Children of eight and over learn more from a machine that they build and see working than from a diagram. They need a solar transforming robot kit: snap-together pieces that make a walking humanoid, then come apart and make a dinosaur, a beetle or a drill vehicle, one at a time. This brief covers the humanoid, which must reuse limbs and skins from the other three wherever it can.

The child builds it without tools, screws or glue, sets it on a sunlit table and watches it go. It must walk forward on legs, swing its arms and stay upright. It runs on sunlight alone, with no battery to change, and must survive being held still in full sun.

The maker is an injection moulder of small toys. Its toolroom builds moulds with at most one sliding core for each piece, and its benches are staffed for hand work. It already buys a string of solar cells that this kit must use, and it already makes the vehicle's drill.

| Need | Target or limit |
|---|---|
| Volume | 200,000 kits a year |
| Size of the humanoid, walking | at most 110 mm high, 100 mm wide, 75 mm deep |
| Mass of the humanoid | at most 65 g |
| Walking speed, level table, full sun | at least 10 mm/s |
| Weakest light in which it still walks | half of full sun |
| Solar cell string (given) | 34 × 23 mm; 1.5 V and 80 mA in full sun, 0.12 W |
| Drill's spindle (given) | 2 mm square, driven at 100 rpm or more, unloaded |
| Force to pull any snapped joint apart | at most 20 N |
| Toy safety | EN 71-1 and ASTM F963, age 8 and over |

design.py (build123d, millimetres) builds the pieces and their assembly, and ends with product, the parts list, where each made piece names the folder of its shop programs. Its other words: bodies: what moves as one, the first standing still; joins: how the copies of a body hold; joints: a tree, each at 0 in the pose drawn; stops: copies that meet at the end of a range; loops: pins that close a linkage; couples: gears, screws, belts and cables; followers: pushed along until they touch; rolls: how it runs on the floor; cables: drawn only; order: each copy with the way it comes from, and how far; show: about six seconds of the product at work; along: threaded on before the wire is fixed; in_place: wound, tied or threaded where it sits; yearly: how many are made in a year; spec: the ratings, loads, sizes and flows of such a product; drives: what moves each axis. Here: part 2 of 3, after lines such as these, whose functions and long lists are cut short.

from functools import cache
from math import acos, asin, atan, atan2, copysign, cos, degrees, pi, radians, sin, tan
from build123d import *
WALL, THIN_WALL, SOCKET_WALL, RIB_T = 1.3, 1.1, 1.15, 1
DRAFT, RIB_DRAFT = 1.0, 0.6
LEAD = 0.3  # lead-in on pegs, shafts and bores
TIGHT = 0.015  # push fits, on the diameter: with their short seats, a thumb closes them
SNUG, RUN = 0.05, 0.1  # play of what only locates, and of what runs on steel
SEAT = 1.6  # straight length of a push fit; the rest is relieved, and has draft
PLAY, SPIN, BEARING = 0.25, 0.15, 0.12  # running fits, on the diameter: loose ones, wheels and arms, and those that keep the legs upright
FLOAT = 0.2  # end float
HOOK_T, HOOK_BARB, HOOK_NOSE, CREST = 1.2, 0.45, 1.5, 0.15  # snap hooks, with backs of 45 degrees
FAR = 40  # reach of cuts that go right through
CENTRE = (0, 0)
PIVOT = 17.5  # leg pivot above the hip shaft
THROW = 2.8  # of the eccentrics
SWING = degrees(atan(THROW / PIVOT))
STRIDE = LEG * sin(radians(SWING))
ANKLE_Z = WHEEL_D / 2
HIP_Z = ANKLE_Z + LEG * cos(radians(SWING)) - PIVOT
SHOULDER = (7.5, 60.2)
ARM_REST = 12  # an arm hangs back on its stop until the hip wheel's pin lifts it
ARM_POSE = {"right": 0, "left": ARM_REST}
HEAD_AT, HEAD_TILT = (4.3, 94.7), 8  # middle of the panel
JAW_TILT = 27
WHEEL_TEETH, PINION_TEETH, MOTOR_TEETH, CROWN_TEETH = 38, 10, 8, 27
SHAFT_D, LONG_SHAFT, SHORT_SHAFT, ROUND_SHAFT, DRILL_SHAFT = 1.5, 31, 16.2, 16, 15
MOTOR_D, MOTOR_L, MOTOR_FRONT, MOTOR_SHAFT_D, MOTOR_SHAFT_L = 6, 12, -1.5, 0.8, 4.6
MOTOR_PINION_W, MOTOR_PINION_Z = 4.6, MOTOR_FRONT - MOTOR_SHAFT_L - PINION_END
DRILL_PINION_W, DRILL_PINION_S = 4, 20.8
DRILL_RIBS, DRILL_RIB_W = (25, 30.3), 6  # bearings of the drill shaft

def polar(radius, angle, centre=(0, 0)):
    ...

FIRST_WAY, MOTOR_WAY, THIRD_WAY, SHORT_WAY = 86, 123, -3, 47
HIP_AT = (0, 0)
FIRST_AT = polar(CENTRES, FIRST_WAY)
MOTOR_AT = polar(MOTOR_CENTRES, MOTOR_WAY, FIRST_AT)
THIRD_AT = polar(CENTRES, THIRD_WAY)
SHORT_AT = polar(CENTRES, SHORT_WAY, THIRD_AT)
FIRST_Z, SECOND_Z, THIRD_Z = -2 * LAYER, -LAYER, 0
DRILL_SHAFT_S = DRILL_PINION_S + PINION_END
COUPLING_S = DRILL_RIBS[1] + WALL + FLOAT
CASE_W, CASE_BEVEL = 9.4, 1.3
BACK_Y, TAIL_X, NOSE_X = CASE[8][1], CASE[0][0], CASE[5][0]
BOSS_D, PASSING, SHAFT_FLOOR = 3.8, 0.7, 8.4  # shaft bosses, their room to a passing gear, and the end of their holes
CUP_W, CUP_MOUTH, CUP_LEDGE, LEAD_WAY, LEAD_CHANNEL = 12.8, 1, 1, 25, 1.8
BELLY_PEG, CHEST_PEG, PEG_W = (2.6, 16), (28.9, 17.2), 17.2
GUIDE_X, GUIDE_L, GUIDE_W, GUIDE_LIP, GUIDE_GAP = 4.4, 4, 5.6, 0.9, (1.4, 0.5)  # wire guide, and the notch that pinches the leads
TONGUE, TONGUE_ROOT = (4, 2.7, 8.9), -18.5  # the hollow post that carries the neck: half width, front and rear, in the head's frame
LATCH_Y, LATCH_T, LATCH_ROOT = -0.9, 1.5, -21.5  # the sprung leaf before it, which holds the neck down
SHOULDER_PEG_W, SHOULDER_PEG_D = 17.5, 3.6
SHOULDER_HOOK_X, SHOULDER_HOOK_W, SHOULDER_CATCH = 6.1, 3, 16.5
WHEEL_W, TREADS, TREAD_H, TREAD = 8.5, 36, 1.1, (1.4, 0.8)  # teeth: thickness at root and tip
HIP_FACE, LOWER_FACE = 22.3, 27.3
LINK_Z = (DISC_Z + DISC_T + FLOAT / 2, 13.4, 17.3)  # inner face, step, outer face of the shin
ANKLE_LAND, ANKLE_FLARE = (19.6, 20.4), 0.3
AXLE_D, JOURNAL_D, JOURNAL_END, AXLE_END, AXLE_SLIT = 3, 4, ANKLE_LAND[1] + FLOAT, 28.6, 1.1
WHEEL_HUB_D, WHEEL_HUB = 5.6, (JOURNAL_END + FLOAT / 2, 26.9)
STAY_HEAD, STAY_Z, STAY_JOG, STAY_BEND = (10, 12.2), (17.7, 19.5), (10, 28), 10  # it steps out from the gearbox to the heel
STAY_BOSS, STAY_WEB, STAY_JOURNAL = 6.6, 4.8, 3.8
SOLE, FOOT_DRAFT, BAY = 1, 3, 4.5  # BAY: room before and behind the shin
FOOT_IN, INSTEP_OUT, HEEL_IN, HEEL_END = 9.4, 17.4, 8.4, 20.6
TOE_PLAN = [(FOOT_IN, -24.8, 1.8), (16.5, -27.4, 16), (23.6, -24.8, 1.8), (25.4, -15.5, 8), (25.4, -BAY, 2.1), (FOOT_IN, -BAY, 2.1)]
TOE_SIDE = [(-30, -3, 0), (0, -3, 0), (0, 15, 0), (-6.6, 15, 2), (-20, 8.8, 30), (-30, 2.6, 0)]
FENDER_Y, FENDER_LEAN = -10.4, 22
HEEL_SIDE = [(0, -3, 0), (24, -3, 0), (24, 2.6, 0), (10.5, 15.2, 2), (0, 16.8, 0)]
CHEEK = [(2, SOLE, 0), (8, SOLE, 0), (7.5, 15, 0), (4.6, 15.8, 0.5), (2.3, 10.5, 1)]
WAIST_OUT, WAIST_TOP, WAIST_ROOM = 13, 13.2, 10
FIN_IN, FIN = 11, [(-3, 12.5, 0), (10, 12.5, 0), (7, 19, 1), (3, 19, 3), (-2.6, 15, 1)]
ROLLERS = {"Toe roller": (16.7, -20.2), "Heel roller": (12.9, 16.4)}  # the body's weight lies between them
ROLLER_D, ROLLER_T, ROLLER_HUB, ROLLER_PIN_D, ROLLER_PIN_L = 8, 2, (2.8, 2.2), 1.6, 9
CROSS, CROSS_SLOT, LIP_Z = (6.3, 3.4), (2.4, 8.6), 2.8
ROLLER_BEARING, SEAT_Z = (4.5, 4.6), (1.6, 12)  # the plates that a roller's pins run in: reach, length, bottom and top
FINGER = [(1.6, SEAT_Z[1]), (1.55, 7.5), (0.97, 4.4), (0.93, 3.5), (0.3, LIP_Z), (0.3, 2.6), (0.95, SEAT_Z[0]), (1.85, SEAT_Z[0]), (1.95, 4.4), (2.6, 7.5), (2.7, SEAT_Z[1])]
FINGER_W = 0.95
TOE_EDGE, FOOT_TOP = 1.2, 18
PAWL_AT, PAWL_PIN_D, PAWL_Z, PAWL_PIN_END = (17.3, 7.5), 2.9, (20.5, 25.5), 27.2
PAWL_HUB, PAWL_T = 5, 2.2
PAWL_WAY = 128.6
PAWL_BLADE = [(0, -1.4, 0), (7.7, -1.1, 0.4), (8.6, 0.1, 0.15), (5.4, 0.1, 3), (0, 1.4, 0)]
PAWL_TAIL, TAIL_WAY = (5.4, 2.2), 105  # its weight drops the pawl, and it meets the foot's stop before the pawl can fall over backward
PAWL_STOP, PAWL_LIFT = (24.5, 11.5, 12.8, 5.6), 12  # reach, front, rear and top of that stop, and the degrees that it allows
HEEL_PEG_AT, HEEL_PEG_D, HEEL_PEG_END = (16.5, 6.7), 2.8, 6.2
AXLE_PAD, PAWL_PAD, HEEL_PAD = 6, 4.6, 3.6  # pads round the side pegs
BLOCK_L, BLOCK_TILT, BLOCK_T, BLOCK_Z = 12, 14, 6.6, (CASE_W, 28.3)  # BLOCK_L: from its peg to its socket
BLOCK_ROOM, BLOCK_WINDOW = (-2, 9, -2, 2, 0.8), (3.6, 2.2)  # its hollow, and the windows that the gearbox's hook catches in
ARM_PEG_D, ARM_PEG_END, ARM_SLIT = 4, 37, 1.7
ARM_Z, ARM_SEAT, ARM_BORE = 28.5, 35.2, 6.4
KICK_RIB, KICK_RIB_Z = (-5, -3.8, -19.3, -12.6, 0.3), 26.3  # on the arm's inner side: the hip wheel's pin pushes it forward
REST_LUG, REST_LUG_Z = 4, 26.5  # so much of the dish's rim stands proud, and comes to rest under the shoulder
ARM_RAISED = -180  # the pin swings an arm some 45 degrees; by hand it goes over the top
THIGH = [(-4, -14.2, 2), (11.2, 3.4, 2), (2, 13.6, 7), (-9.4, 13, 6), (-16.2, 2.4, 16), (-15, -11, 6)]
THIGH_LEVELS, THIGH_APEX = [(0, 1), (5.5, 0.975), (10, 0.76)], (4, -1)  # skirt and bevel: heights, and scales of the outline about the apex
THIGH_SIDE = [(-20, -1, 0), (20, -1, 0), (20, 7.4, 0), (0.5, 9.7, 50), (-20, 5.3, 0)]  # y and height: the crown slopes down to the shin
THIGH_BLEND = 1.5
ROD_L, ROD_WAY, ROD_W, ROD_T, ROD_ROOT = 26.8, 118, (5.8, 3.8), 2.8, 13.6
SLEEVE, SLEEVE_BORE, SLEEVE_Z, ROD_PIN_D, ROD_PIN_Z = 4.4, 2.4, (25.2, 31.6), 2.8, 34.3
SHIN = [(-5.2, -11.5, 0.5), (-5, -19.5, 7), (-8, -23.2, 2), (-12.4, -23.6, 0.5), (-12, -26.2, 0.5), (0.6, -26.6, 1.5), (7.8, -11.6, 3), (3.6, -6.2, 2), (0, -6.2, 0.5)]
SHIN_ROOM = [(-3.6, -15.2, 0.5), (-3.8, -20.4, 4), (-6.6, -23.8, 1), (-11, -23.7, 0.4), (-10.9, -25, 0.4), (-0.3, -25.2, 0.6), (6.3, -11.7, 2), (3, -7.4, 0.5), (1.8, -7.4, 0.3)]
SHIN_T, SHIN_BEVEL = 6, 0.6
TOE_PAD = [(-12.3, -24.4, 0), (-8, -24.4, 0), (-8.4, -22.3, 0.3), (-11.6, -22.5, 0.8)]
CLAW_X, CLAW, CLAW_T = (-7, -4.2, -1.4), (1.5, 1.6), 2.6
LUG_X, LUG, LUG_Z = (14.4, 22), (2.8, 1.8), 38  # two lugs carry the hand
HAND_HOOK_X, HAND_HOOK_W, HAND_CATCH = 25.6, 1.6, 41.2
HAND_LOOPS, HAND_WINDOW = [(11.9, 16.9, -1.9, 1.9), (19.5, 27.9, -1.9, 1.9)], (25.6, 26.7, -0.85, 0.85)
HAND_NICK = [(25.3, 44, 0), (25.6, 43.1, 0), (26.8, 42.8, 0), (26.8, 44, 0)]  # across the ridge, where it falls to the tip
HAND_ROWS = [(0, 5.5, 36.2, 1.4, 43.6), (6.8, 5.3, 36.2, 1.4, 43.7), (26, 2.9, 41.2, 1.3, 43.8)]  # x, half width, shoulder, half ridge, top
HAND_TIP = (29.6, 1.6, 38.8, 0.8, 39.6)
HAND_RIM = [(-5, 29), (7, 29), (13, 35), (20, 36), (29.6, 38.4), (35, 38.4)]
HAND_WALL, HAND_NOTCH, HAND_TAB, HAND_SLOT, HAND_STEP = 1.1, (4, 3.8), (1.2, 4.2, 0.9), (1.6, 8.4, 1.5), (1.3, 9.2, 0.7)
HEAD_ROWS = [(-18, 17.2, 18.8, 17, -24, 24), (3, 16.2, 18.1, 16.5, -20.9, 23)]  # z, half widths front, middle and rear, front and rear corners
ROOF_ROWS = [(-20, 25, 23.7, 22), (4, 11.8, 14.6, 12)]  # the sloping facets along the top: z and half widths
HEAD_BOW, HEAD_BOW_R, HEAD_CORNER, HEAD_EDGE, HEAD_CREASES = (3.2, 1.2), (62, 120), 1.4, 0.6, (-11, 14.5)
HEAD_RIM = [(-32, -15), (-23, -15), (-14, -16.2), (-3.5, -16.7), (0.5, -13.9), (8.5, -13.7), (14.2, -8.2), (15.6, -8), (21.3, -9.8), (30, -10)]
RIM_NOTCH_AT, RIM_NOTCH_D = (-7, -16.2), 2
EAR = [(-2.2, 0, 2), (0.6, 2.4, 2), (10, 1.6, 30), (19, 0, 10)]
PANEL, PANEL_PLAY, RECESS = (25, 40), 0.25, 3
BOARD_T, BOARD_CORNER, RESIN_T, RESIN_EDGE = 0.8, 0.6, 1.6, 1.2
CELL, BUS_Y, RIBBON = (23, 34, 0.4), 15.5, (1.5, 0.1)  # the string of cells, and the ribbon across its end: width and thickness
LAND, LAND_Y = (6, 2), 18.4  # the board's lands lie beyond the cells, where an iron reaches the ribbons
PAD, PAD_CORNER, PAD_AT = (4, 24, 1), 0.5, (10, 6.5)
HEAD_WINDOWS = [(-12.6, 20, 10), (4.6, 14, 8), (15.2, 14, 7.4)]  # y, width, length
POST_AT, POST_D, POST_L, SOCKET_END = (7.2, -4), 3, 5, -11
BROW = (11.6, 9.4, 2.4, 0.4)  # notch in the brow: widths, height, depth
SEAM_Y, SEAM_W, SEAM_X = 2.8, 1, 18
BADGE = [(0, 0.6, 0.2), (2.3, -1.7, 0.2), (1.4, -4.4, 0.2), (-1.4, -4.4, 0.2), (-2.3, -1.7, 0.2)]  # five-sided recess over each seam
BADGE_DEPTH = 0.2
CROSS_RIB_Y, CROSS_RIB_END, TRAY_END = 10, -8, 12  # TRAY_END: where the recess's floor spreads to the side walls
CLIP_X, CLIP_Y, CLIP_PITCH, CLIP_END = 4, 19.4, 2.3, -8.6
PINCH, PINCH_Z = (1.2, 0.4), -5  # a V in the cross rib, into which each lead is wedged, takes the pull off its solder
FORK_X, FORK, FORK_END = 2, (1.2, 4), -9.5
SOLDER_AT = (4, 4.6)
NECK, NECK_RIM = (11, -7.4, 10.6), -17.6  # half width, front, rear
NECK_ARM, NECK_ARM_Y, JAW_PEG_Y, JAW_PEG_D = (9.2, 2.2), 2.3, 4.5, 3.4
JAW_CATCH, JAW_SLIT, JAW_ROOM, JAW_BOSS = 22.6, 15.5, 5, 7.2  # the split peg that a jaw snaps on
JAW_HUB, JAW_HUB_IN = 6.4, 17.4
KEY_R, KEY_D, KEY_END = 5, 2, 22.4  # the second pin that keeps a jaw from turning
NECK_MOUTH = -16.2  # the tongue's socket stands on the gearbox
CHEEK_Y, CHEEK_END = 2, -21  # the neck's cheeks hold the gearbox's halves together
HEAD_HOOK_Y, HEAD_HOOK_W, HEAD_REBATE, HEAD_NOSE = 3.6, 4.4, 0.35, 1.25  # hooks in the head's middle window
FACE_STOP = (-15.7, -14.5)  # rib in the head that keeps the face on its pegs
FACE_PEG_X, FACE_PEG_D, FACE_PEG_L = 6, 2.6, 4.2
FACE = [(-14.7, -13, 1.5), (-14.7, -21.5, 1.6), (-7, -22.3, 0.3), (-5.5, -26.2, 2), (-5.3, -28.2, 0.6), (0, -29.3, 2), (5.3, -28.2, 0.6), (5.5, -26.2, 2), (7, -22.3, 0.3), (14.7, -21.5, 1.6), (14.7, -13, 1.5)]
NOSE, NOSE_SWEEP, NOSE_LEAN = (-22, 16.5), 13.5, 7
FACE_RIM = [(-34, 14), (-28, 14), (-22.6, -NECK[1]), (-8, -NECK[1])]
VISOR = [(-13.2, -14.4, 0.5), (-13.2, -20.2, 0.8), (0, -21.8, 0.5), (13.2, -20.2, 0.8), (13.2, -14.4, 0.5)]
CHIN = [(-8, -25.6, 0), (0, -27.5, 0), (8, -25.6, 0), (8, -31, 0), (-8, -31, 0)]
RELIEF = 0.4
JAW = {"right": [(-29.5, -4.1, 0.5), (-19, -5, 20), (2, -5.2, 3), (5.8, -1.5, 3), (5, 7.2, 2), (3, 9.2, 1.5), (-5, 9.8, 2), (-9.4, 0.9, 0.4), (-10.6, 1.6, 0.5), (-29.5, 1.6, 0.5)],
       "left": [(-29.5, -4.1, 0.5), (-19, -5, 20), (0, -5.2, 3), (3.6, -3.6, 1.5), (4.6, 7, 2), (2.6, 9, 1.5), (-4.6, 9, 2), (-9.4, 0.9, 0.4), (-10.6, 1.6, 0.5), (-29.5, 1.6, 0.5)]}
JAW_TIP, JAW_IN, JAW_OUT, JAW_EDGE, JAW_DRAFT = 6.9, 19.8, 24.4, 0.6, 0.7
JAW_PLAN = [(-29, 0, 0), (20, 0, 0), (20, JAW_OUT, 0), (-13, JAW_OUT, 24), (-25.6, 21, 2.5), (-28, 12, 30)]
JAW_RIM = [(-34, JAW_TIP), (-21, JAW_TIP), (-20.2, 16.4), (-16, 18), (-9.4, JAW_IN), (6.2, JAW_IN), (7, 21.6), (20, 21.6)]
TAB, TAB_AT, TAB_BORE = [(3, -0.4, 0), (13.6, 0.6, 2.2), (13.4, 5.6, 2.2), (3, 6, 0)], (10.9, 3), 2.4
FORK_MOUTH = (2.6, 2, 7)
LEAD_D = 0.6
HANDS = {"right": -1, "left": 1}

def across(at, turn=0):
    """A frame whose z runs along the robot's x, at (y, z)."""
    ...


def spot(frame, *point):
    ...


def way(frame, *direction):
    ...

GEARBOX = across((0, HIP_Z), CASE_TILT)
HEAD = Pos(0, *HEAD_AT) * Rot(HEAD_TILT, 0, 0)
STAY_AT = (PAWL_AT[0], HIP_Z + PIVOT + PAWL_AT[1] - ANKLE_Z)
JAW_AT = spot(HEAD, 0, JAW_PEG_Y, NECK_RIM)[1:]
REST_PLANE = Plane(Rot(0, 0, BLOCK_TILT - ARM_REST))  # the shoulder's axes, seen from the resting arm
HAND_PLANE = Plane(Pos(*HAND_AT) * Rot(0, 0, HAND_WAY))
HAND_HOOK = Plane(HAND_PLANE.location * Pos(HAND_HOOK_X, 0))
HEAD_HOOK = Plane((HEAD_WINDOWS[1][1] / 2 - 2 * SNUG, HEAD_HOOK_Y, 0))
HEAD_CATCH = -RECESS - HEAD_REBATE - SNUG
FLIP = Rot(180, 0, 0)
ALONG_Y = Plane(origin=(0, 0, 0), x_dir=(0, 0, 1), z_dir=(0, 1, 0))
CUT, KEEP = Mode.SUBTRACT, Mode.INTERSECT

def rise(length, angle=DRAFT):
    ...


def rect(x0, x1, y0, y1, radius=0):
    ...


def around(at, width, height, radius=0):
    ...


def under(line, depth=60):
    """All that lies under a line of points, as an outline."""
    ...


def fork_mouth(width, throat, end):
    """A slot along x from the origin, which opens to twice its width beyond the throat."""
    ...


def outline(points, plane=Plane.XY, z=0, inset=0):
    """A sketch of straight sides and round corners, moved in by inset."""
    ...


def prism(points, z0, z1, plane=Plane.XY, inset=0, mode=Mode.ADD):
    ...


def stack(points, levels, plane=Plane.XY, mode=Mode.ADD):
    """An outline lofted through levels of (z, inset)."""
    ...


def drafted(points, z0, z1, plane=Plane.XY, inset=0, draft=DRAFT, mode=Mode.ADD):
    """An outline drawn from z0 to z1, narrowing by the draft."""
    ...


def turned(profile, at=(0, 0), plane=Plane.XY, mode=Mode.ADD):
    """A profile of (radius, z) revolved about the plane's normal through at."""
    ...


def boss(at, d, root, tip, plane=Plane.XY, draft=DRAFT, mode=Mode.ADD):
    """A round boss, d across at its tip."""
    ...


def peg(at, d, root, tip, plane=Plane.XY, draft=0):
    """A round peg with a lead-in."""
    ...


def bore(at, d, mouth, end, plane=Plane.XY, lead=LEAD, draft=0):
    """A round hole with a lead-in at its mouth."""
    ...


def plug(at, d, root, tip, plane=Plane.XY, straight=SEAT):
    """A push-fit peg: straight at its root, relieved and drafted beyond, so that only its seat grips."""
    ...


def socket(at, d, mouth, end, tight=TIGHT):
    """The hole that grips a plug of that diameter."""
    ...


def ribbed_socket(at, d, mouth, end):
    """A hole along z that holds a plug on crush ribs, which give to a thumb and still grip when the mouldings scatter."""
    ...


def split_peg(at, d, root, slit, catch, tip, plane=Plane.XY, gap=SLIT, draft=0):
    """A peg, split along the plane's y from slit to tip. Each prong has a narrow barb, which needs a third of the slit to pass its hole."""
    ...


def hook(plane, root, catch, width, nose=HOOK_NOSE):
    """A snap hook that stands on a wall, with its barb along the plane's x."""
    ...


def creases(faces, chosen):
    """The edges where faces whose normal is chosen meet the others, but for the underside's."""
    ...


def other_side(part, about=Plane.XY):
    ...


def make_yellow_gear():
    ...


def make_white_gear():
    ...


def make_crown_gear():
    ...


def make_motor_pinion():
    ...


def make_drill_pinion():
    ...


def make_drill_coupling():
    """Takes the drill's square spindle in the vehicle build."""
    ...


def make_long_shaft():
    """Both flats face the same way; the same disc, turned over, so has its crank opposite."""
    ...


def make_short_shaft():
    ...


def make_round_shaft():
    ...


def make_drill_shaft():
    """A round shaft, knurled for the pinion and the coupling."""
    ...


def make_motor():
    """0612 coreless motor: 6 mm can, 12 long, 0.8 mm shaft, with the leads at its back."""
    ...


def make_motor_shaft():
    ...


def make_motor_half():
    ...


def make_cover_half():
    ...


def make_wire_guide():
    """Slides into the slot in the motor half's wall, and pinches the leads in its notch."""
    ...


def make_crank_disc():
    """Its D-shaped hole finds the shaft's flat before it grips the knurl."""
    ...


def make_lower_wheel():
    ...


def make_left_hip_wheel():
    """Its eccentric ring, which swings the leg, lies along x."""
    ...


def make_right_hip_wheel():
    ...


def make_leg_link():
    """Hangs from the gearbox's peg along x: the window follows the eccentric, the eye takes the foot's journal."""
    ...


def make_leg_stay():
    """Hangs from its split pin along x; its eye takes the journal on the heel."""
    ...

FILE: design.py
def toe_body(wall=0.0):
    """Toe and instep, or the room that lies a wall inside them."""
    low, high = SOLE - (wall > 0), FOOT_TOP
    bay = lambda z: rect(INSTEP_OUT - wall - rise(z - low, FOOT_DRAFT), FAR, FENDER_Y - 1.1 * wall - (z - SOLE) * tan(radians(FENDER_LEAN)), 5)
    with BuildPart() as toe:
        drafted(TOE_PLAN, low, high, inset=wall, draft=FOOT_DRAFT)
        prism(TOE_SIDE, 0, FAR, Plane.YZ, wall, KEEP)
        if not wall:
            fillet([e for e in toe.edges() if e.bounding_box().min.Z > SOLE + 1], TOE_EDGE)
        loft([outline(bay(z), z=z) for z in (low, high)], mode=CUT)
    return toe.part


def heel_body(wall=0.0):
    with BuildPart() as heel:
        drafted(rect(HEEL_IN, INSTEP_OUT, BAY, HEEL_END, 0.8), SOLE - (wall > 0), FOOT_TOP, inset=wall, draft=FOOT_DRAFT / 2)
        prism(HEEL_SIDE, 0, FAR, Plane.YZ, wall, KEEP)
    return heel.part


def upright(profile, x0, x1, lean0=DRAFT, lean1=DRAFT):
    """A wall with that side profile, from x0 to x1 at the sole, its faces leaning in."""
    with BuildPart() as wall:
        prism(profile, x0 - 1, x1 + 1, Plane.YZ)
        prism([(x0, SOLE, 0), (x1, SOLE, 0), (x1 - lean1 * rise(20), SOLE + 20, 0), (x0 + lean0 * rise(20), SOLE + 20, 0)], -FAR, FAR, Plane.XZ, mode=KEEP)
    return wall.part


def buttress(at, width, x0, x1):
    """A pad from the sole up round a side peg; its face leans out so that the mould's core can rise under the peg."""
    y, z = at
    shape = [(y - width / 2 - rise(z), SOLE, 0), (y + width / 2 + rise(z), SOLE, 0), (y + width / 2, z + width / 2, width / 2 - 0.1), (y - width / 2, z + width / 2, width / 2 - 0.1)]
    return upright(shape, x0, x1, -RIB_DRAFT, -RIB_DRAFT)


def roller_window(at):
    """The cross's short arms, through which the mould forms the fingers' barbs."""
    with BuildPart() as window:
        drafted(around(at, *CROSS), LIP_Z, FOOT_TOP, draft=-RIB_DRAFT)
    return window.part


def roller_notch(at):
    """The open bearings of a roller's pins."""
    (x, y), half, top = at, (ROLLER_PIN_D + PLAY) / 2, (ROLLER_D + ROLLER_PIN_D) / 2 + SNUG
    notch = [(y - half - 0.1, SOLE, 0), (y + half + 0.1, SOLE, 0), (y + half, top, half - 0.1), (y - half, top, half - 0.1)]
    with BuildPart() as bearings:
        for side in (-1, 1):
            prism(notch, x + side * (CROSS[0] / 2 - LEAD), x + side * (ROLLER_PIN_L / 2 + 2 * LEAD), Plane.YZ)
    return bearings.part


def roller_seat(at, body):
    """Two bearing plates under that body's roof, and two spring fingers on the side where the roof is higher."""
    (x, y), (reach, length) = at, ROLLER_BEARING
    with BuildPart() as seat:
        for side in (-1, 1):
            drafted(rect(x + side * CROSS[0] / 2, x + side * reach, y - length / 2, y + length / 2), *SEAT_Z, draft=-RIB_DRAFT)
        add(roller_window(at), mode=CUT)
        for side in (-1, 1):
            prism([(y - copysign(v, y), z, 0) for v, z in FINGER], x + side * CROSS_SLOT[0] / 2, x + side * (CROSS_SLOT[0] / 2 + FINGER_W), Plane.YZ)
        add(body(WALL / 2), mode=KEEP)
    return seat.part


@cache
def make_left_foot():
    axle, (reach, front, rear, top) = (0, ANKLE_Z), PAWL_STOP
    with BuildPart() as foot:
        add(toe_body())
        add(heel_body())
        drafted(rect(FOOT_IN + 0.1, WAIST_OUT, -BAY - 2, BAY + 2), SOLE, WAIST_TOP)
        add(upright(CHEEK, HEEL_IN - 0.15, FIN_IN + 0.6))
        add(upright(FIN, FIN_IN - 0.3, WAIST_OUT - 0.1))
        add(buttress(axle, AXLE_PAD, WAIST_OUT - 1, LINK_Z[1] - FLOAT - 0.15))
        add(buttress(PAWL_AT, PAWL_PAD, INSTEP_OUT - 1, INSTEP_OUT + SNUG))
        add(buttress(HEEL_PEG_AT, HEEL_PAD, HEEL_IN - 0.2, HEEL_IN + 1))
        drafted(rect(INSTEP_OUT - 1, reach, front, rear, 0.4), SOLE, top)
        add(toe_body(WALL), mode=CUT)
        add(heel_body(WALL), mode=CUT)
        drafted(rect(FOOT_IN + 1.2, WAIST_OUT - THIN_WALL, -BAY - 3, BAY + 3), SOLE, WAIST_ROOM, draft=RIB_DRAFT, mode=CUT)
        for at, body in zip(ROLLERS.values(), (toe_body, heel_body)):
            add(roller_window(at), mode=CUT)
            add(roller_seat(at, body))
            add(roller_notch(at), mode=CUT)
            prism(around(at, *CROSS_SLOT, 0.3), SOLE, FOOT_TOP, mode=CUT)
        boss(axle, JOURNAL_D, WAIST_OUT - 1, JOURNAL_END, Plane.YZ, 0)
        split_peg(axle, AXLE_D, JOURNAL_END, JOURNAL_END, WHEEL_HUB[1] + SNUG, AXLE_END, Plane.YZ, AXLE_SLIT)
        # The end of the stay's journal is the collar that keeps the stay off the pawl.
        boss(PAWL_AT, STAY_JOURNAL, INSTEP_OUT, PAWL_Z[0] - FLOAT / 2, Plane.YZ, 0)
        split_peg(PAWL_AT, PAWL_PIN_D, INSTEP_OUT, STAY_Z[0], PAWL_Z[1] + SNUG, PAWL_PIN_END, Plane.YZ, AXLE_SLIT)
        peg(HEEL_PEG_AT, HEEL_PEG_D, HEEL_IN, HEEL_PEG_END, Plane.YZ)
    return foot.part


def make_right_foot():
    return other_side(make_left_foot(), Plane.YZ)


def make_roller():
    with BuildPart() as roller:
        edge = ROLLER_T / 2
        turned([(ROLLER_D / 2 - 0.15, -edge), (ROLLER_D / 2, 0), (ROLLER_D / 2 - 0.15, edge)])
        for side in (-1, 1):
            boss(CENTRE, ROLLER_HUB[0], 0, side * ROLLER_HUB[1] / 2)
            peg(CENTRE, ROLLER_PIN_D, 0, side * ROLLER_PIN_L / 2)
    return roller.part


def make_pawl():
    """Leans on the lower wheel by its weight, so that the wheel rolls forward only."""
    half, (length, width) = (PAWL_Z[1] - PAWL_Z[0]) / 2, PAWL_TAIL
    with BuildPart() as pawl:
        for side in (-1, 1):
            turned([(PAWL_HUB / 2 + rise(half), 0), (PAWL_HUB / 2, side * half)])
            drafted(rect(0, length, -width / 2, width / 2, 0.6), 0, side * (half - LEAD), Plane(Rot(0, 0, TAIL_WAY)))
        prism(PAWL_BLADE, -PAWL_T / 2, PAWL_T / 2)
        for side in (-1, 1):
            bore(CENTRE, PAWL_PIN_D + SPIN, side * half, 0, lead=2 * SNUG)
    return pawl.part


# ---------------------------------------------------------------- shoulders, arms and hands
def block_section():
    half, end = BLOCK_T / 2, BLOCK_T / 2 + 0.2
    return [(-end, 0, 0), (0.2 - end, -half, 1), (BLOCK_L + end - 0.2, -half, 1.8), (BLOCK_L + end, 0, 0), (BLOCK_L + end - 0.2, half, 1.8), (0.2 - end, half, 1)]


def block_room():
    drafted(rect(*BLOCK_ROOM), BLOCK_Z[0], BLOCK_Z[1] - WALL - LEAD, draft=RIB_DRAFT)


def make_shoulder():
    """A hollow block on the gearbox's peg and spigot, held by its hook; the arm swings freely on its split peg."""
    inner, outer = BLOCK_Z
    with BuildPart() as room:
        block_room()
    with BuildPart() as block:
        prism(block_section(), inner, outer)
        add(room.part, mode=CUT)
        socket((BLOCK_L, 0), SHOULDER_PEG_D, inner, outer - WALL)
        prism(around((SHOULDER_HOOK_X, SHOULDER_CATCH + BLOCK_WINDOW[1] / 2), *BLOCK_WINDOW), -FAR, FAR, Plane.XZ, mode=CUT)
        split_peg(CENTRE, ARM_PEG_D, outer, outer, ARM_SEAT + SNUG, ARM_PEG_END, gap=ARM_SLIT)
    return block.part


def thigh_body(wall=0.0):
    """The arm's dish, a skirt with a bevel and a sloping crown, or the room that lies a wall inside it."""
    (cx, cy), crease = THIGH_APEX, ARM_Z + THIGH_LEVELS[1][0]
    sections = [outline([(cx + (x - cx) * size, cy + (y - cy) * size, r * size) for x, y, r in THIGH], z=ARM_Z + max(height - wall / 2, 0), inset=wall) for height, size in THIGH_LEVELS]
    with BuildPart() as dish:
        loft(sections, ruled=True)
        prism([(y, ARM_Z + height - wall, r) for y, height, r in THIGH_SIDE], -FAR, FAR, Plane.YZ, mode=KEEP)
        if not wall:
            skirt = dish.edges().filter_by(Plane.XY).filter_by_position(Axis.Z, crease - SNUG, crease + SNUG)
            fillet([*skirt, *creases(dish.faces(), lambda n: abs(n.X) < 0.001 and n.Z > 0.9)], THIGH_BLEND)
    return dish.part

@cache
def make_left_arm():
    rod, (root, tip), top = Plane(Rot(0, 0, ROD_WAY)), ROD_W, ARM_Z + THIGH_LEVELS[-1][0]
    bar = [(ROD_ROOT, -root / 2, 0), (ROD_L, -tip / 2, 0), (ROD_L, tip / 2, 0), (ROD_ROOT, root / 2, 0)]
    with BuildPart() as rest:
        drafted(THIGH, ARM_Z, REST_LUG_Z)
        drafted(THIGH, ARM_Z, REST_LUG_Z, inset=WALL, draft=-DRAFT, mode=CUT)
        prism(rect(0, FAR, -BLOCK_T / 2 - REST_LUG, -BLOCK_T / 2), REST_LUG_Z, ARM_Z, REST_PLANE, mode=KEEP)
    with BuildPart() as well:
        boss(CENTRE, ARM_BORE + 2 * SOCKET_WALL, top, ARM_SEAT - WALL)
        add(thigh_body(WALL / 2), mode=KEEP)
    with BuildPart() as arm:
        stack(SHIN, [(ARM_Z, 0), (ARM_Z + SHIN_T - SHIN_BEVEL, rise(SHIN_T)), (ARM_Z + SHIN_T, SHIN_BEVEL)])
        drafted(TOE_PAD, ARM_Z, ARM_Z + SHIN_T)
        drafted(SHIN_ROOM, ARM_Z, ARM_Z + SHIN_T - WALL, mode=CUT)
        drafted(bar, ARM_Z, ARM_Z + ROD_T, rod)
        add(thigh_body())
        add(thigh_body(WALL), mode=CUT)
        for x in CLAW_X:
            drafted(rect(x - CLAW[0] / 2, x + CLAW[0] / 2, SHIN[5][1] - CLAW[1], SHIN[5][1] + 1, 0.4), ARM_Z, ARM_Z + CLAW_T)
        for end in SLEEVE_Z:
            boss((ROD_L, 0), SLEEVE, ARM_Z, end, rod)
        peg((ROD_L, 0), ROD_PIN_D, SLEEVE_Z[1], ROD_PIN_Z, rod, DRAFT)
        bore((ROD_L, 0), SLEEVE_BORE, SLEEVE_Z[0], SLEEVE_Z[1] - WALL, rod, 0, DRAFT)
        add(well.part)
        boss(CENTRE, ARM_PEG_D + 2 * SOCKET_WALL, ARM_SEAT, ARM_Z)
        bore(CENTRE, ARM_BORE, top, ARM_SEAT, lead=0, draft=DRAFT)
        bore(CENTRE, ARM_PEG_D + SPIN, ARM_Z, ARM_SEAT)
        drafted(rect(*KICK_RIB), ARM_Z, KICK_RIB_Z, draft=RIB_DRAFT)
        add(rest.part)
        for x in LUG_X:
            stack(around((x, 0), *LUG), [(ARM_Z + SHIN_T - 1, 0), (ARM_Z + SHIN_T + SEAT, 0), (LUG_Z, LEAD)], HAND_PLANE)
        hook(HAND_HOOK, ARM_Z + SHIN_T, HAND_CATCH, HAND_HOOK_W)
    return arm.part


def make_right_arm():
    return other_side(make_left_arm())


def hand_body(wall=0.0):
    """The hand's wedge, or the room that lies a wall inside it."""
    rows = [*HAND_ROWS, HAND_TIP]
    if wall:
        rows = [(wall, *rows[0][1:]), *rows[1:3], (HAND_TIP[0] - 1.6 * wall, HAND_TIP[1] + 0.45, HAND_TIP[2] + 0.6, HAND_TIP[3] + 0.2, HAND_TIP[4] + 0.6)]
    low, sections = HAND_RIM[0][1] - 2 - wall, []
    for x, half, shoulder, ridge, top in rows:
        right = [(half - wall + rise(shoulder - low), low), (half - wall, shoulder - wall / 4), (max(ridge - wall * 0.55, 0.4), top - wall * 1.2)]
        sections.append(outline([(y, z, 0) for y, z in right] + [(-y, z, 0) for y, z in right[::-1]], Plane.YZ, x))
    with BuildPart() as wedge:
        loft(sections, ruled=True)
        prism([(-1, low, 0), (wall, low, 0), (wall + rise(20), low + 20, 0), (-1, low + 20, 0)], -FAR, FAR, Plane.XZ, mode=CUT)
    return wedge.part


def make_hand():
    """One of the beetle's legs."""
    rim, top, half = HAND_RIM[0][1], HAND_ROWS[0][4], HAND_ROWS[0][1]
    mouth = ARM_Z + SHIN_T
    with BuildPart() as loops:
        for loop in HAND_LOOPS:
            drafted(rect(*loop), mouth, top, draft=-DRAFT)
        add(hand_body(HAND_WALL / 2), mode=KEEP)
    with BuildPart() as hand:
        add(hand_body())
        add(hand_body(HAND_WALL), mode=CUT)
        prism(under(HAND_RIM), -FAR, FAR, Plane.XZ, mode=CUT)
        add(loops.part)
        for x in LUG_X:
            stack(around((x, 0), LUG[0] + SNUG, LUG[1] - TIGHT), [(mouth, -LEAD), (mouth + LEAD, 0), (mouth + SEAT, 0), (top - WALL, 2 * SNUG)], mode=CUT)
        drafted(rect(LUG_X[1], HAND_HOOK_X + 2 * SNUG, *HAND_WINDOW[2:]), HAND_CATCH + HOOK_NOSE + CREST, mouth, draft=-RIB_DRAFT, mode=CUT)
        drafted(rect(*HAND_WINDOW), HAND_CATCH + SNUG, top + 1, draft=-DRAFT, mode=CUT)
        prism(HAND_NICK, -half, half, Plane.XZ, mode=CUT)
        for side in (-1, 1):
            drafted(rect(HAND_TAB[0], HAND_TAB[1], side * (half - HAND_WALL + 0.15), side * half), rim, rim - HAND_TAB[2])
        drafted(rect(-1, HAND_WALL + 0.5, -HAND_NOTCH[0] / 2, HAND_NOTCH[0] / 2), rim, rim + HAND_NOTCH[1], draft=3, mode=CUT)
        prism(rect(*HAND_STEP[:2], -3, 3), top - HAND_STEP[2], top + 1, mode=CUT)
        prism(rect(*HAND_SLOT[:2], -HAND_SLOT[2] / 2, HAND_SLOT[2] / 2), top - 3, top, mode=CUT)
    return hand.part


# ---------------------------------------------------------------- head, neck, face and collar
def head_body(wall=0.0):
    """The head's skin from below its rim to above its ears, or the room that lies a wall inside it."""
    sections, facets = [], []
    for z, front, middle, rear in ROOF_ROWS:
        side = [(front, -30, 0), (middle, HEAD_CREASES[0] + 2, 60), (middle, HEAD_CREASES[1] - 2, 60), (rear, 30, 0)]
        facets.append(outline([*side, *((-x, y, r) for x, y, r in side[::-1])], z=z, inset=wall))
    for z, front, middle, rear, nose, nape in HEAD_ROWS:
        side = [(front, nose, HEAD_CORNER), (middle, HEAD_CREASES[0], 10), (middle, HEAD_CREASES[1], 20), (rear, nape, HEAD_CORNER + 0.6)]
        points = [(0, nose - HEAD_BOW[0], HEAD_BOW_R[0]), *side, (0, nape + HEAD_BOW[1], HEAD_BOW_R[1]), *((-x, y, r) for x, y, r in side[::-1])]
        sections.append(outline(points, z=z, inset=wall))
    with BuildPart() as skin:
        loft(sections, ruled=True)
        loft(facets, ruled=True, mode=KEEP)
    return skin.part


def rim_notch():
    (y, z), r = RIM_NOTCH_AT, RIM_NOTCH_D / 2
    return [(y - r - 0.2, z - 2, 0), (y + r + 0.2, z - 2, 0), (y + r, z + r, r - 0.1), (y - r, z + r, r - 0.1)]


def make_head():
    width, length = (v + 2 * PANEL_PLAY for v in PANEL)
    tray, floor = around(CENTRE, width, length, BOARD_CORNER), -RECESS - WALL
    sky = [(-FAR, 0, 0), *EAR, (FAR, 0, 0), (FAR, FAR, 0), (-FAR, FAR, 0)]
    with BuildPart() as inside:
        for side in (-1, 1):
            boss((side * POST_AT[0], POST_AT[1]), POST_D + 2 * SOCKET_WALL, -RECESS, SOCKET_END)
            drafted(rect(side * POST_AT[0], side * FAR, POST_AT[1] - RIB_T / 2, POST_AT[1] + RIB_T / 2), CROSS_RIB_END, -1, draft=-RIB_DRAFT)
            drafted(around((side * SEAM_X, SEAM_Y), 2 * WALL, SEAM_W + 2), HEAD_ROWS[0][0], -RECESS, draft=-RIB_DRAFT)
            drafted(around((side * FORK_X, POST_AT[1]), *FORK), FORK_END, -RECESS, draft=-RIB_DRAFT)
            for x in (side * CLIP_X - CLIP_PITCH / 2, side * CLIP_X + CLIP_PITCH / 2):
                drafted(rect(x - RIB_T / 2, x + RIB_T / 2, CLIP_Y, FAR), CLIP_END, -RECESS, draft=-RIB_DRAFT)
        drafted(around((0, CROSS_RIB_Y), 2 * FAR, RIB_T), CROSS_RIB_END, -1, draft=-RIB_DRAFT)
        drafted(rect(-RIB_T / 2, RIB_T / 2, -FAR, FACE_STOP[0]), FACE_STOP[1], -RECESS, draft=-RIB_DRAFT)
        add(head_body(WALL / 2), mode=KEEP)
    with BuildPart() as room:
        add(head_body(WALL))
        prism(rect(-FAR, FAR, -FAR, FAR), -WALL - LEAD, FAR, mode=CUT)
        drafted(around(CENTRE, width + 2 * THIN_WALL, 2 * FAR), floor, 0, draft=-DRAFT, mode=CUT)
        for side in (-1, 1):
            drafted(rect(-FAR, FAR, side * TRAY_END, side * FAR), floor, 0, draft=-DRAFT, mode=CUT)
    with BuildPart() as brow:
        prism([(-BROW[0] / 2 - 0.5, 1, 0), (-BROW[1] / 2, -BROW[2], 0), (BROW[1] / 2, -BROW[2], 0), (BROW[0] / 2 + 0.5, 1, 0)], length / 2, FAR, Plane.XZ)
        add(head_body(BROW[3]), mode=CUT)
    with BuildPart() as badges:
        prism([(SEAM_Y + y, z, r) for y, z, r in BADGE], -FAR, FAR, Plane.YZ)
        add(head_body(BADGE_DEPTH), mode=CUT)
    with BuildPart() as head:
        add(head_body())
        prism(sky, -FAR, FAR, Plane.YZ, mode=CUT)
        fillet(creases(head.faces(), lambda n: abs(n.X) < 0.001 and n.Z > 0.5), HEAD_EDGE)
        add(brow.part, mode=CUT)
        add(badges.part, mode=CUT)
        drafted(around(CENTRE, width + FLOAT, 2 * FAR), 0, 5, draft=-3, mode=CUT)
        add(room.part, mode=CUT)
        add(inside.part)
        prism(under(HEAD_RIM), -FAR, FAR, Plane.YZ, mode=CUT)
        prism(rim_notch(), -FAR, FAR, Plane.YZ, mode=CUT)
        drafted(tray, -RECESS, 0.5, draft=-DRAFT, mode=CUT)
        for y, w, l in HEAD_WINDOWS:
            prism(around((0, y), w, l, 0.5), floor - 0.5, -RECESS, mode=CUT)
        prism(around((0, HEAD_HOOK_Y), HEAD_WINDOWS[1][1] + 2 * RIB_T, HEAD_HOOK_W + 2 * FLOAT), -RECESS - HEAD_REBATE, -RECESS, mode=CUT)
        for side in (-1, 1):
            socket((side * POST_AT[0], POST_AT[1]), POST_D, SOCKET_END, floor, -SNUG)
            stack(around((side * CLIP_X, CROSS_RIB_Y), PINCH[0], 3 * RIB_T), [(CROSS_RIB_END, 0), (PINCH_Z, (PINCH[0] - PINCH[1]) / 2)], mode=CUT)
            drafted(rect(side * SEAM_X, side * FAR, SEAM_Y - SEAM_W / 2, SEAM_Y + SEAM_W / 2), HEAD_ROWS[0][0], 0, draft=-RIB_DRAFT, mode=CUT)
    return head.part


def make_panel_board():
    with BuildPart() as board:
        prism(around(CENTRE, *PANEL, BOARD_CORNER), 0, BOARD_T)
    return board.part


def make_solar_cell():
    """A bare string of cells, with a ribbon from each end to the board's land."""
    (width, length, thickness), (ribbon, foil) = CELL, RIBBON
    with BuildPart() as cell:
        prism(around(CENTRE, width, length), 0, thickness)
        prism(around((0, BUS_Y), width, ribbon), thickness, thickness + foil)
        prism(around(CENTRE, ribbon, 2 * LAND_Y + ribbon), 0, foil)
    return cell.part


def make_panel_resin():
    """Clear epoxy, poured over the soldered cells."""
    with BuildPart() as resin:
        prism(around(CENTRE, *PANEL, RESIN_EDGE + 0.2), 0, RESIN_T)
        fillet(resin.edges().group_by(Axis.Z)[-1], RESIN_EDGE)
        add(make_solar_cell(), mode=CUT)
    return resin.part


def make_foam_pad():
    with BuildPart() as pad:
        prism(around(CENTRE, *PAD[:2], PAD_CORNER), 0, PAD[2])
    return pad.part


def neck_room():
    half, front, rear = NECK
    drafted(rect(WALL - half, half - WALL, front + WALL, rear + 2, 0.4), NECK_RIM, SOCKET_END - WALL)


def tongue_socket():
    """The hole for the gearbox's tongue, which has the same taper."""
    post, front, rear = TONGUE
    mouth = -SNUG / 2 - rise(SOCKET_END - NECK_MOUTH, RIB_DRAFT)
    with BuildPart() as hole:
        stack(rect(-post, post, front, rear), [(NECK_MOUTH, mouth - LEAD), (NECK_MOUTH + LEAD, mouth), (SOCKET_END, -SNUG / 2)])
    return hole.part


def make_neck():
    """A saddle on the gearbox's tongue: posts and hooks for the head, pegs for face and collar."""
    half, front, rear = NECK
    post = TONGUE[0]
    with BuildPart() as room:
        neck_room()
    with BuildPart() as neck:
        drafted(rect(-half, half, front, rear, 1), NECK_RIM, SOCKET_END)
        add(room.part, mode=CUT)
        drafted(rect(half - WALL, half, CHEEK_Y, rear - 1), NECK_RIM, CHEEK_END)
        drafted(rect(-post, post, *TONGUE[1:]), SOCKET_END - WALL, NECK_MOUTH, inset=-WALL)
        add(tongue_socket(), mode=CUT)
        prism(rect(-post - FLOAT, post + FLOAT, LATCH_Y - SNUG, LATCH_Y + LATCH_T + HOOK_BARB + FLOAT), SOCKET_END - WALL, SOCKET_END, mode=CUT)
        plug(POST_AT, POST_D, SOCKET_END, SOCKET_END + POST_L)
        hook(HEAD_HOOK, SOCKET_END, HEAD_CATCH, HEAD_HOOK_W, HEAD_NOSE)
        step = JAW_PEG_Y - JAW_HUB / 2 - 2 * LEAD  # the arm stands back round the jaw's hub and the split peg, whose prongs must be free to bend
        y0, y1 = NECK_ARM_Y - NECK_ARM[0] / 2, NECK_ARM_Y + NECK_ARM[0] / 2
        arm = [(half - 1, y0, 0), (JAW_IN, y0, 0), (JAW_IN, step, 0), (JAW_SLIT, step, 0), (JAW_SLIT, y1, 0), (half - 1, y1, 0)]
        for up in (-1, 1):
            drafted(arm, NECK_RIM, NECK_RIM + up * NECK_ARM[1] / 2)
        split_peg((JAW_PEG_Y, NECK_RIM), JAW_PEG_D, JAW_SLIT - 1, JAW_SLIT, JAW_CATCH + SNUG, JAW_OUT, Plane.YZ)
        peg((JAW_PEG_Y - KEY_R, NECK_RIM), KEY_D, JAW_IN - 1, KEY_END, Plane.YZ)
        plug((NECK_RIM, FACE_PEG_X), FACE_PEG_D, front + 1, front - FACE_PEG_L, ALONG_Y, SEAT + 1)
        split(bisect_by=Plane.YZ)
        mirror(about=Plane.YZ)
    return neck.part


def face_front(back=0.0):
    """All that lies behind the face's V, which is set back by so much."""
    lean = Plane(Pos(0, *NOSE) * Rot(90 - NOSE_LEAN, 0, 0))
    with BuildPart() as wedge:
        prism([(-20, -back - rise(20, NOSE_SWEEP), 0), (0, -back, 1), (20, -back - rise(20, NOSE_SWEEP), 0), (20, -20, 0), (-20, -20, 0)], -20, 20, lean)
    return wedge.part


def face_body(wall=0.0):
    with BuildPart() as block:
        drafted(FACE, -NECK[1] - wall, NOSE[1] + 2, inset=wall * 0.9)
        add(face_front(wall * 1.1), mode=KEEP)
    return block.part


def make_face_block():
    rim = -NECK[1]
    with BuildPart() as relief:
        for field in (VISOR, CHIN):
            prism(field, rim, NOSE[1] + 3)
        add(face_front(RELIEF), mode=CUT)
    with BuildPart() as sockets:
        for side in (-1, 1):
            boss((side * FACE_PEG_X, NECK_RIM), FACE_PEG_D + 2 * SOCKET_WALL, NOSE[1], rim)
        add(face_front(WALL * 0.8), mode=KEEP)
    with BuildPart() as face:
        add(face_body())
        add(face_body(WALL), mode=CUT)
        add(relief.part, mode=CUT)
        add(sockets.part)
        prism(under(FACE_RIM), -FAR, FAR, Plane.YZ, mode=CUT)
        for side in (-1, 1):
            ribbed_socket((side * FACE_PEG_X, NECK_RIM), FACE_PEG_D, rim, rim + FACE_PEG_L + 1.5)
    return face.part


def jaw_body(hand, wall=0.0):
    """A jaw before its inner side is cut away, or the room that lies a wall inside it."""
    with BuildPart() as jaw:
        drafted(JAW[hand], JAW_TIP - 1 - wall, JAW_OUT + 1, inset=wall * 0.9 - 0.2, draft=JAW_DRAFT)
        prism(JAW_PLAN, -FAR, FAR, Plane.XZ, wall, KEEP)
        if not wall:
            fillet(creases(jaw.faces(), lambda n: abs(n.Y) < 0.001 and n.Z > 0.02), JAW_EDGE)
    return jaw.part


def jaw(hand):
    key = polar(KEY_R, 180 + HEAD_TILT - JAW_TILT)
    with BuildPart() as piece:
        add(jaw_body(hand))
        if hand == "right":
            drafted(TAB, JAW_IN, JAW_OUT - 0.3)
            bore(TAB_AT, TAB_BORE, JAW_OUT, JAW_IN, lead=0)
        add(jaw_body(hand, WALL), mode=CUT)
        boss(CENTRE, JAW_BOSS, JAW_OUT - 1, JAW_IN)
        boss(key, KEY_D + 2 * SOCKET_WALL, JAW_OUT - 1, JAW_IN)
        prism(under(JAW_RIM), -FAR, FAR, Plane.XZ, mode=CUT)
        boss(CENTRE, JAW_HUB, JAW_IN, JAW_HUB_IN)
        if hand == "left":
            prism(fork_mouth(*FORK_MOUTH), JAW_HUB_IN, JAW_OUT + 1, mode=CUT)
        bore(CENTRE, JAW_PEG_D + SNUG, JAW_HUB_IN, JAW_CATCH)
        bore(CENTRE, JAW_ROOM, JAW_OUT + 1, JAW_CATCH, lead=0, draft=DRAFT)
        bore(key, KEY_D + SNUG, JAW_IN, KEY_END + LEAD)
    return piece.part


def make_left_jaw():
    return jaw("left")


def make_right_jaw():
    return other_side(jaw("right"))


# ---------------------------------------------------------------- places
def meshed(turn, teeth, toward, mate):
    """How a gear of mate teeth stands, when it lies that way from one that stands at turn."""
    return toward + 180 + 180 / mate + (toward - turn) * teeth / mate


THIRD_TURN = meshed(0, WHEEL_TEETH, THIRD_WAY, PINION_TEETH)
SHORT_TURN = meshed(THIRD_TURN, PINION_TEETH, SHORT_WAY, WHEEL_TEETH)
SECOND_TURN = meshed(THIRD_TURN, WHEEL_TEETH, THIRD_WAY + 180, PINION_TEETH)
FIRST_TURN = meshed(SECOND_TURN, WHEEL_TEETH, FIRST_WAY, PINION_TEETH)
MOTOR_TURN = meshed(FIRST_TURN, WHEEL_TEETH, MOTOR_WAY, MOTOR_TEETH)


def in_case(at, z=0, turn=0):
    return GEARBOX * Pos(*at, z) * Rot(0, 0, turn)


def on_drill(s):
    return GEARBOX * Pos(s, SHORT_AT[1], 0) * Rot(0, 90, 0)


def outward(side):
    return FLIP if side < 0 else Location()


def ankle(side, y=0, z=ANKLE_Z):
    return side * STRIDE + y, z


def roller_frame(name, side):
    x, y = ROLLERS[name]
    return across(ankle(side, y, ROLLER_D / 2)) * Pos(0, 0, side * x)


def arm_frame(hand):
    return across(SHOULDER, ARM_POSE[hand])


if __name__ == "__main__":
    yellow, white, round_shaft, disc, link = make_yellow_gear(), make_white_gear(), make_round_shaft(), make_crank_disc(), make_leg_link()
    stay, lower_wheel, roller, pawl, shoulder, hand, pad = make_leg_stay(), make_lower_wheel(), make_roller(), make_pawl(), make_shoulder(), make_hand(), make_foam_pad()
    sides = HANDS.values()
    assembly = Compound(children=[
        GEARBOX * make_motor_half(),  # Motor half-1
        GEARBOX * make_cover_half(),  # Cover half-1
        in_case((GUIDE_X, BACK_Y - WALL / 2)) * make_wire_guide(),  # Wire guide-1
        in_case(MOTOR_AT, MOTOR_FRONT) * make_motor(),  # Motor-1
        in_case(MOTOR_AT, MOTOR_FRONT) * make_motor_shaft(),  # Motor shaft-1
        in_case(MOTOR_AT, MOTOR_PINION_Z, MOTOR_TURN) * make_motor_pinion(),  # Motor pinion-1
        in_case(FIRST_AT, FIRST_Z, FIRST_TURN) * yellow,  # Yellow gear-1
        in_case(HIP_AT, SECOND_Z, SECOND_TURN) * yellow,  # Yellow gear-2
        in_case(THIRD_AT, THIRD_Z, THIRD_TURN) * yellow,  # Yellow gear-3
        in_case(HIP_AT) * white,  # White gear-1
        in_case(SHORT_AT, 0, SHORT_TURN) * white,  # White gear-2
        in_case(SHORT_AT) * make_crown_gear(),  # Crown gear-1
        across((0, HIP_Z)) * make_long_shaft(),  # Long shaft-1
        in_case(SHORT_AT) * make_short_shaft(),  # Short shaft-1
        in_case(FIRST_AT, SHAFT_FLOOR - ROUND_SHAFT / 2) * round_shaft,  # Round shaft-1
        in_case(THIRD_AT, SHAFT_FLOOR - ROUND_SHAFT / 2) * round_shaft,  # Round shaft-2
        on_drill(DRILL_SHAFT_S + DRILL_SHAFT / 2) * make_drill_shaft(),  # Drill shaft-1
        on_drill(DRILL_PINION_S) * make_drill_pinion(),  # Drill pinion-1
        on_drill(COUPLING_S) * make_drill_coupling(),  # Drill coupling-1
        *[across((0, HIP_Z), 90 - 90 * side) * outward(side) * disc for side in sides],  # Crank disc
        across((0, HIP_Z), 180) * make_right_hip_wheel(),  # Right hip wheel-1
        across((0, HIP_Z)) * make_left_hip_wheel(),  # Left hip wheel-1
        *[across((0, HIP_Z + PIVOT), side * SWING - 90) * outward(side) * link for side in sides],  # Leg link
        *[across(STAY_AT, side * SWING - 90) * outward(side) * stay for side in sides],  # Leg stay
        Pos(0, *ankle(-1, z=0)) * make_right_foot(),  # Right foot-1
        Pos(0, *ankle(1, z=0)) * make_left_foot(),  # Left foot-1
        *[across(ankle(side)) * outward(side) * lower_wheel for side in sides],  # Lower wheel
        *[roller_frame("Toe roller", side) * roller for side in sides],  # Toe roller
        *[roller_frame("Heel roller", side) * roller for side in sides],  # Heel roller
        *[across(ankle(side, *PAWL_AT), PAWL_WAY) * Pos(0, 0, side * sum(PAWL_Z) / 2) * pawl for side in sides],  # Pawl
        *[across(SHOULDER, BLOCK_TILT) * outward(side) * shoulder for side in sides],  # Shoulder
        arm_frame("right") * make_right_arm(),  # Right arm-1
        arm_frame("left") * make_left_arm(),  # Left arm-1
        *[arm_frame(name) * HAND_PLANE.location * outward(side) * hand for name, side in HANDS.items()],  # Hand
        HEAD * make_neck(),  # Neck-1
        HEAD * Rot(90, 0, 0) * make_face_block(),  # Face block-1
        across(JAW_AT, JAW_TILT) * make_right_jaw(),  # Right jaw-1
        across(JAW_AT, JAW_TILT) * make_left_jaw(),  # Left jaw-1
        HEAD * make_head(),  # Head-1
        *[HEAD * Pos(side * PAD_AT[0], PAD_AT[1], -RECESS) * pad for side in sides],  # Foam pad
        HEAD * Pos(0, 0, PAD[2] - RECESS) * make_panel_board(),  # Panel board-1
        HEAD * Pos(0, 0, PAD[2] - RECESS + BOARD_T) * make_solar_cell(),  # Solar cell-1

        HEAD * Pos(0, 0, PAD[2] - RECESS + BOARD_T) * make_panel_resin(),  # Panel resin-1
    ])

GREEN, SMOKE, DEEP_SMOKE = "#9ccb3b plastic", "#3c3c38 clear plastic", "#3c3c38 plastic"
MOULDED = {
    **dict.fromkeys(["Head", "Face block", "Right jaw", "Left jaw", "Shoulder", "Right arm", "Left arm", "Hand", "Right foot", "Left foot", *ROLLERS, "Drill coupling", "Pawl"], ("ABS", GREEN)),
    **dict.fromkeys(["Motor half", "Cover half"], ("ABS", SMOKE)),
    **dict.fromkeys(["Wire guide", "Neck", "Crank disc", "Right hip wheel", "Left hip wheel", "Lower wheel", "Leg link", "Leg stay"], ("ABS", DEEP_SMOKE)),
    **dict.fromkeys(["Motor pinion", "White gear", "Drill pinion"], ("acetal (POM)", "white plastic")),
    "Yellow gear": ("acetal (POM)", "#f2c318 plastic"),
    "Crown gear": ("acetal (POM)", "#f06a1e plastic"),
}
SHAFT_STEEL = "cold-heading steel C10C"
MOTOR = "0612 coreless DC motor 1.2 V 12000 rpm 0.1 W, 0.8 mm shaft, clockwise at the shaft with red on plus"


def folder(name):
    return "roller" if name in ROLLERS else name.lower().replace(" ", "_")


# Each pawl keeps its wheel from rolling back, so the other foot rolls ahead; the stays keep the body upright.
# Once a turn each hip wheel's pin lifts its arm forward, and the arm's weight brings it back to its stop.
X = [1, 0, 0]
STAGE = WHEEL_TEETH / PINION_TEETH
RATIO = WHEEL_TEETH / MOTOR_TEETH * STAGE ** 3  # 261 : 1
MOTOR_VOLTS, MOTOR_RPM, STAGE_YIELD = 1.2, 12000, 0.88
PANEL_VOLTS, PANEL_AMPS, RUNNING_AMPS, IDLE_AMPS = 1.5, 0.08, 0.05, 0.01
PER_AMP = MOTOR_VOLTS / (MOTOR_RPM * pi / 30) * RATIO * STAGE_YIELD ** 4  # N m at the hip shaft
RUNNING, STALL = (round(PER_AMP * (amps - IDLE_AMPS), 4) for amps in (RUNNING_AMPS, PANEL_AMPS))  # the walk asks 0.0015
FULL_SWING = degrees(asin(THROW / PIVOT))
STEP = 2 * STRIDE - 5.5  # each half turn, less the play of the linkage and a tooth at the pawl


def hinge(name, on, moves, at, axis=X, **more):
    return {"name": name, "type": "hinge", "on": on, "moves": moves, "at": list(at), "axis": axis, **more}


def stride(hip):
    """The hip shaft's turn, and the way that the robot has come."""
    return {"hip": hip, "roll": round(STEP * hip / 180, 1)}


def lead(side, lane):
    """A lead from its solder pad, through the head's clips and a slack loop, down the chest and into the motor's back."""
    x, back = side * SOLDER_AT[0], MOTOR_FRONT + MOTOR_L
    floor, z = PAD[2] - RECESS, GUIDE_W - GUIDE_GAP[1] / 2 + lane
    channel = polar(MOTOR_D / 2 + 0.5, LEAD_WAY + side * 7, MOTOR_AT)
    in_head = [((x, SOLDER_AT[1], floor), (0, 0, -1)), ((x, CROSS_RIB_Y, PINCH_Z - LEAD_D), (0, 1, 0)), ((x, CLIP_Y, CLIP_END + 1), (0, 1, -0.6)),
               ((x / 2 + 2, CLIP_Y + 3, -17), (0, 0, -1)), ((z + 1, NECK[2] + 2, -15), (0, -1, 0.3)), ((z + 1, TONGUE[1] + 1, -14.5), (0, -1, -0.2))]
    in_box = [((CHEST_PEG[0], CHEST_PEG[1] + 2.6, z), (-1, 0, 0)), ((22, 18.2, z), (-1, 0.15, 0)), ((10, BACK_Y + 0.3, z), (-1, 0.45, 0)), ((GUIDE_X + lane, BACK_Y, z - lane), (0, -1, 0)),
              ((channel[0] + 1.6, channel[1] + 0.6, 6.2), (-1, -0.4, 0.6)), ((*channel, back - 1), (0, 0, 1)), ((*polar(1.2, LEAD_WAY + side * 30, MOTOR_AT), back + 0.3), (-1, -0.45, -0.3))]
    return [["torso", spot(frame, *p), way(frame, *d)] for frame, points in ((HEAD, in_head), (GEARBOX, in_box)) for p, d in points]


def put(*copies, come=None, travel=None):
    return {"put": list(copies), **({"from": come, "travel": travel} if come else {})}


LIMBS = [(name, side, k, name.title()) for k, (name, side) in enumerate(HANDS.items(), 1)]
RIGHT, UP, DRILL_WAY = [-1, 0, 0], way(HEAD, 0, 0, 1), way(GEARBOX, 1, 0, 0)

product = {
    "name": "T4 solar transforming robot",
    "yearly": 200000,
    "pieces": {
        **{name: {"folder": folder(name), "material": material, "finish": finish} for name, (material, finish) in MOULDED.items()},
        **{name: {"folder": folder(name), "material": SHAFT_STEEL, "finish": "nickel"} for name in ("Long shaft", "Short shaft", "Round shaft", "Drill shaft")},
        "Foam pad": {"folder": "foam_pad", "material": "foam", "finish": "white foam"},
        "Panel board": {"folder": "panel_board", "material": "FR4", "finish": "black plastic"},
        "Solar cell": {"bought": "tabbed string of polycrystalline solar cells 34 x 23, 1.5 V 80 mA", "material": "glass", "finish": "#0c1230 plastic", "grams": 0.75},
        "Panel resin": {"bought": "clear epoxy potting resin", "material": "resin", "finish": "#0c1230 clear plastic", "grams": 1.35},
        "Motor": {"bought": MOTOR, "material": "steel", "finish": "nickel", "grams": 1.4},
        "Motor shaft": {"bought": MOTOR, "material": "steel", "finish": "steel", "grams": 0.08},
    },
    "bodies": {
        "torso": ["Motor half-1"],
        "hip shaft": ["Long shaft-1", "White gear-1", "Crank disc-1", "Crank disc-2", "Right hip wheel-1", "Left hip wheel-1"],
        "rotor": ["Motor shaft-1", "Motor pinion-1"],
        "first gear": ["Yellow gear-1"],
        "second gear": ["Yellow gear-2"],
        "third gear": ["Yellow gear-3"],
        "short shaft": ["Short shaft-1", "White gear-2", "Crown gear-1"],
        "drill shaft": ["Drill shaft-1", "Drill pinion-1", "Drill coupling-1"],
        **{f"{name} {body}": copies for name, side, k, Name in LIMBS for body, copies in (
            ("leg", [f"Leg link-{k}"]), ("stay", [f"Leg stay-{k}"]), ("foot", [f"{Name} foot-1"]), ("wheel", [f"Lower wheel-{k}"]),
            ("toe roller", [f"Toe roller-{k}"]), ("heel roller", [f"Heel roller-{k}"]), ("pawl", [f"Pawl-{k}"]), ("arm", [f"{Name} arm-1", f"Hand-{k}"]))},
    },
    "joins": [
        ["Cover half-1", "Motor half-1", "press"],  # on three dowels in crush ribs; the crank discs and the neck keep the halves shut
        ["Motor-1", "Motor half-1", "press"],  # on three short crush ribs, with the cover's stops before its face
        ["Motor pinion-1", "Motor shaft-1", "press"],
        *[[copy, "Long shaft-1", "press"] for copy in ("White gear-1", "Crank disc-1", "Crank disc-2")],
        *[[copy, "Short shaft-1", "press"] for copy in ("White gear-2", "Crown gear-1")],
        *[[copy, "Drill shaft-1", "press"] for copy in ("Drill pinion-1", "Drill coupling-1")],
        ["Face block-1", "Neck-1", "press"],  # on crush ribs, and a rib of the head stands before it
        *[[copy, "Neck-1", "snap"] for copy in ("Motor half-1", "Cover half-1", "Head-1", "Right jaw-1", "Left jaw-1")],
        ["Shoulder-1", "Cover half-1", "snap"],
        ["Shoulder-2", "Motor half-1", "snap"],
        *[join for name, side, k, Name in LIMBS for join in (
            [f"{Name} hip wheel-1", f"Crank disc-{k}", "snap"], [f"Hand-{k}", f"{Name} arm-1", "snap"],
            # These six snap on and then turn on their joints.
            [f"{Name} arm-1", f"Shoulder-{k}", "snap"],
            *[[f"{piece}-{k}", f"{Name} foot-1", "snap"] for piece in (*ROLLERS, "Pawl", "Lower wheel")],
            [f"Leg stay-{k}", ("Cover half-1", "Motor half-1")[k - 1], "snap"],
            [f"Foam pad-{k}", "Head-1", "glue"], [f"Foam pad-{k}", "Panel board-1", "glue"])],  # the pads are double-sided tape
        ["Solar cell-1", "Panel board-1", "solder"],  # by its two ribbons
        ["Panel resin-1", "Panel board-1", "glue"],
    ],
    "joints": [
        hinge("hip", "torso", "hip shaft", (0, 0, HIP_Z)),
        hinge("third gear", "torso", "third gear", spot(GEARBOX, *THIRD_AT, 0)),
        hinge("second gear", "torso", "second gear", spot(GEARBOX, *HIP_AT, SECOND_Z)),
        hinge("first gear", "torso", "first gear", spot(GEARBOX, *FIRST_AT, FIRST_Z)),
        hinge("motor", "torso", "rotor", spot(GEARBOX, *MOTOR_AT, 0)),
        hinge("short shaft", "torso", "short shaft", spot(GEARBOX, *SHORT_AT, 0)),
        hinge("drill take-off", "torso", "drill shaft", spot(GEARBOX, DRILL_RIBS[0], SHORT_AT[1], 0), DRILL_WAY),
        *[joint for name, side, k, Name in LIMBS for joint in (
            hinge(f"{name} leg", "torso", f"{name} leg", (side * CASE_W, 0, HIP_Z + PIVOT), range=[-FULL_SWING - side * SWING, FULL_SWING - side * SWING]),
            hinge(f"{name} stay", "torso", f"{name} stay", (side * CASE_W, *STAY_AT), range=[-FULL_SWING - side * SWING, FULL_SWING - side * SWING]),
            hinge(f"{name} ankle", f"{name} leg", f"{name} foot", (side * ANKLE_LAND[0], *ankle(side)), range=[side * SWING - FULL_SWING, side * SWING + FULL_SWING]),
            hinge(f"{name} wheel", f"{name} foot", f"{name} wheel", (side * (LOWER_FACE - WHEEL_W / 2), *ankle(side))),
            *[hinge(f"{name} {roller.lower()}", f"{name} foot", f"{name} {roller.lower()}", spot(roller_frame(roller, side), 0, 0, 0)) for roller in ROLLERS],
            hinge(f"{name} pawl", f"{name} foot", f"{name} pawl", (side * sum(PAWL_Z) / 2, *ankle(side, *PAWL_AT)), range=[-PAWL_LIFT, 3]),  # a tooth lifts it 5 degrees
            hinge(f"{name} shoulder", "torso", f"{name} arm", (side * ARM_Z, *SHOULDER), range=[ARM_RAISED - ARM_POSE[name], ARM_REST - ARM_POSE[name]]))],
    ],
    "loops": [loop for name, side, k, Name in LIMBS for loop in (
        {"type": "slot", "between": [f"{name} leg", "hip shaft"], "at": [side * (LINK_Z[0] + LINK_Z[1]) / 2, side * THROW, HIP_Z], "axis": X, "along": [0, side * THROW, -PIVOT]},
        {"between": [f"{name} stay", f"{name} foot"], "at": [side * sum(STAY_Z) / 2, *ankle(side, *PAWL_AT)], "axis": X})],
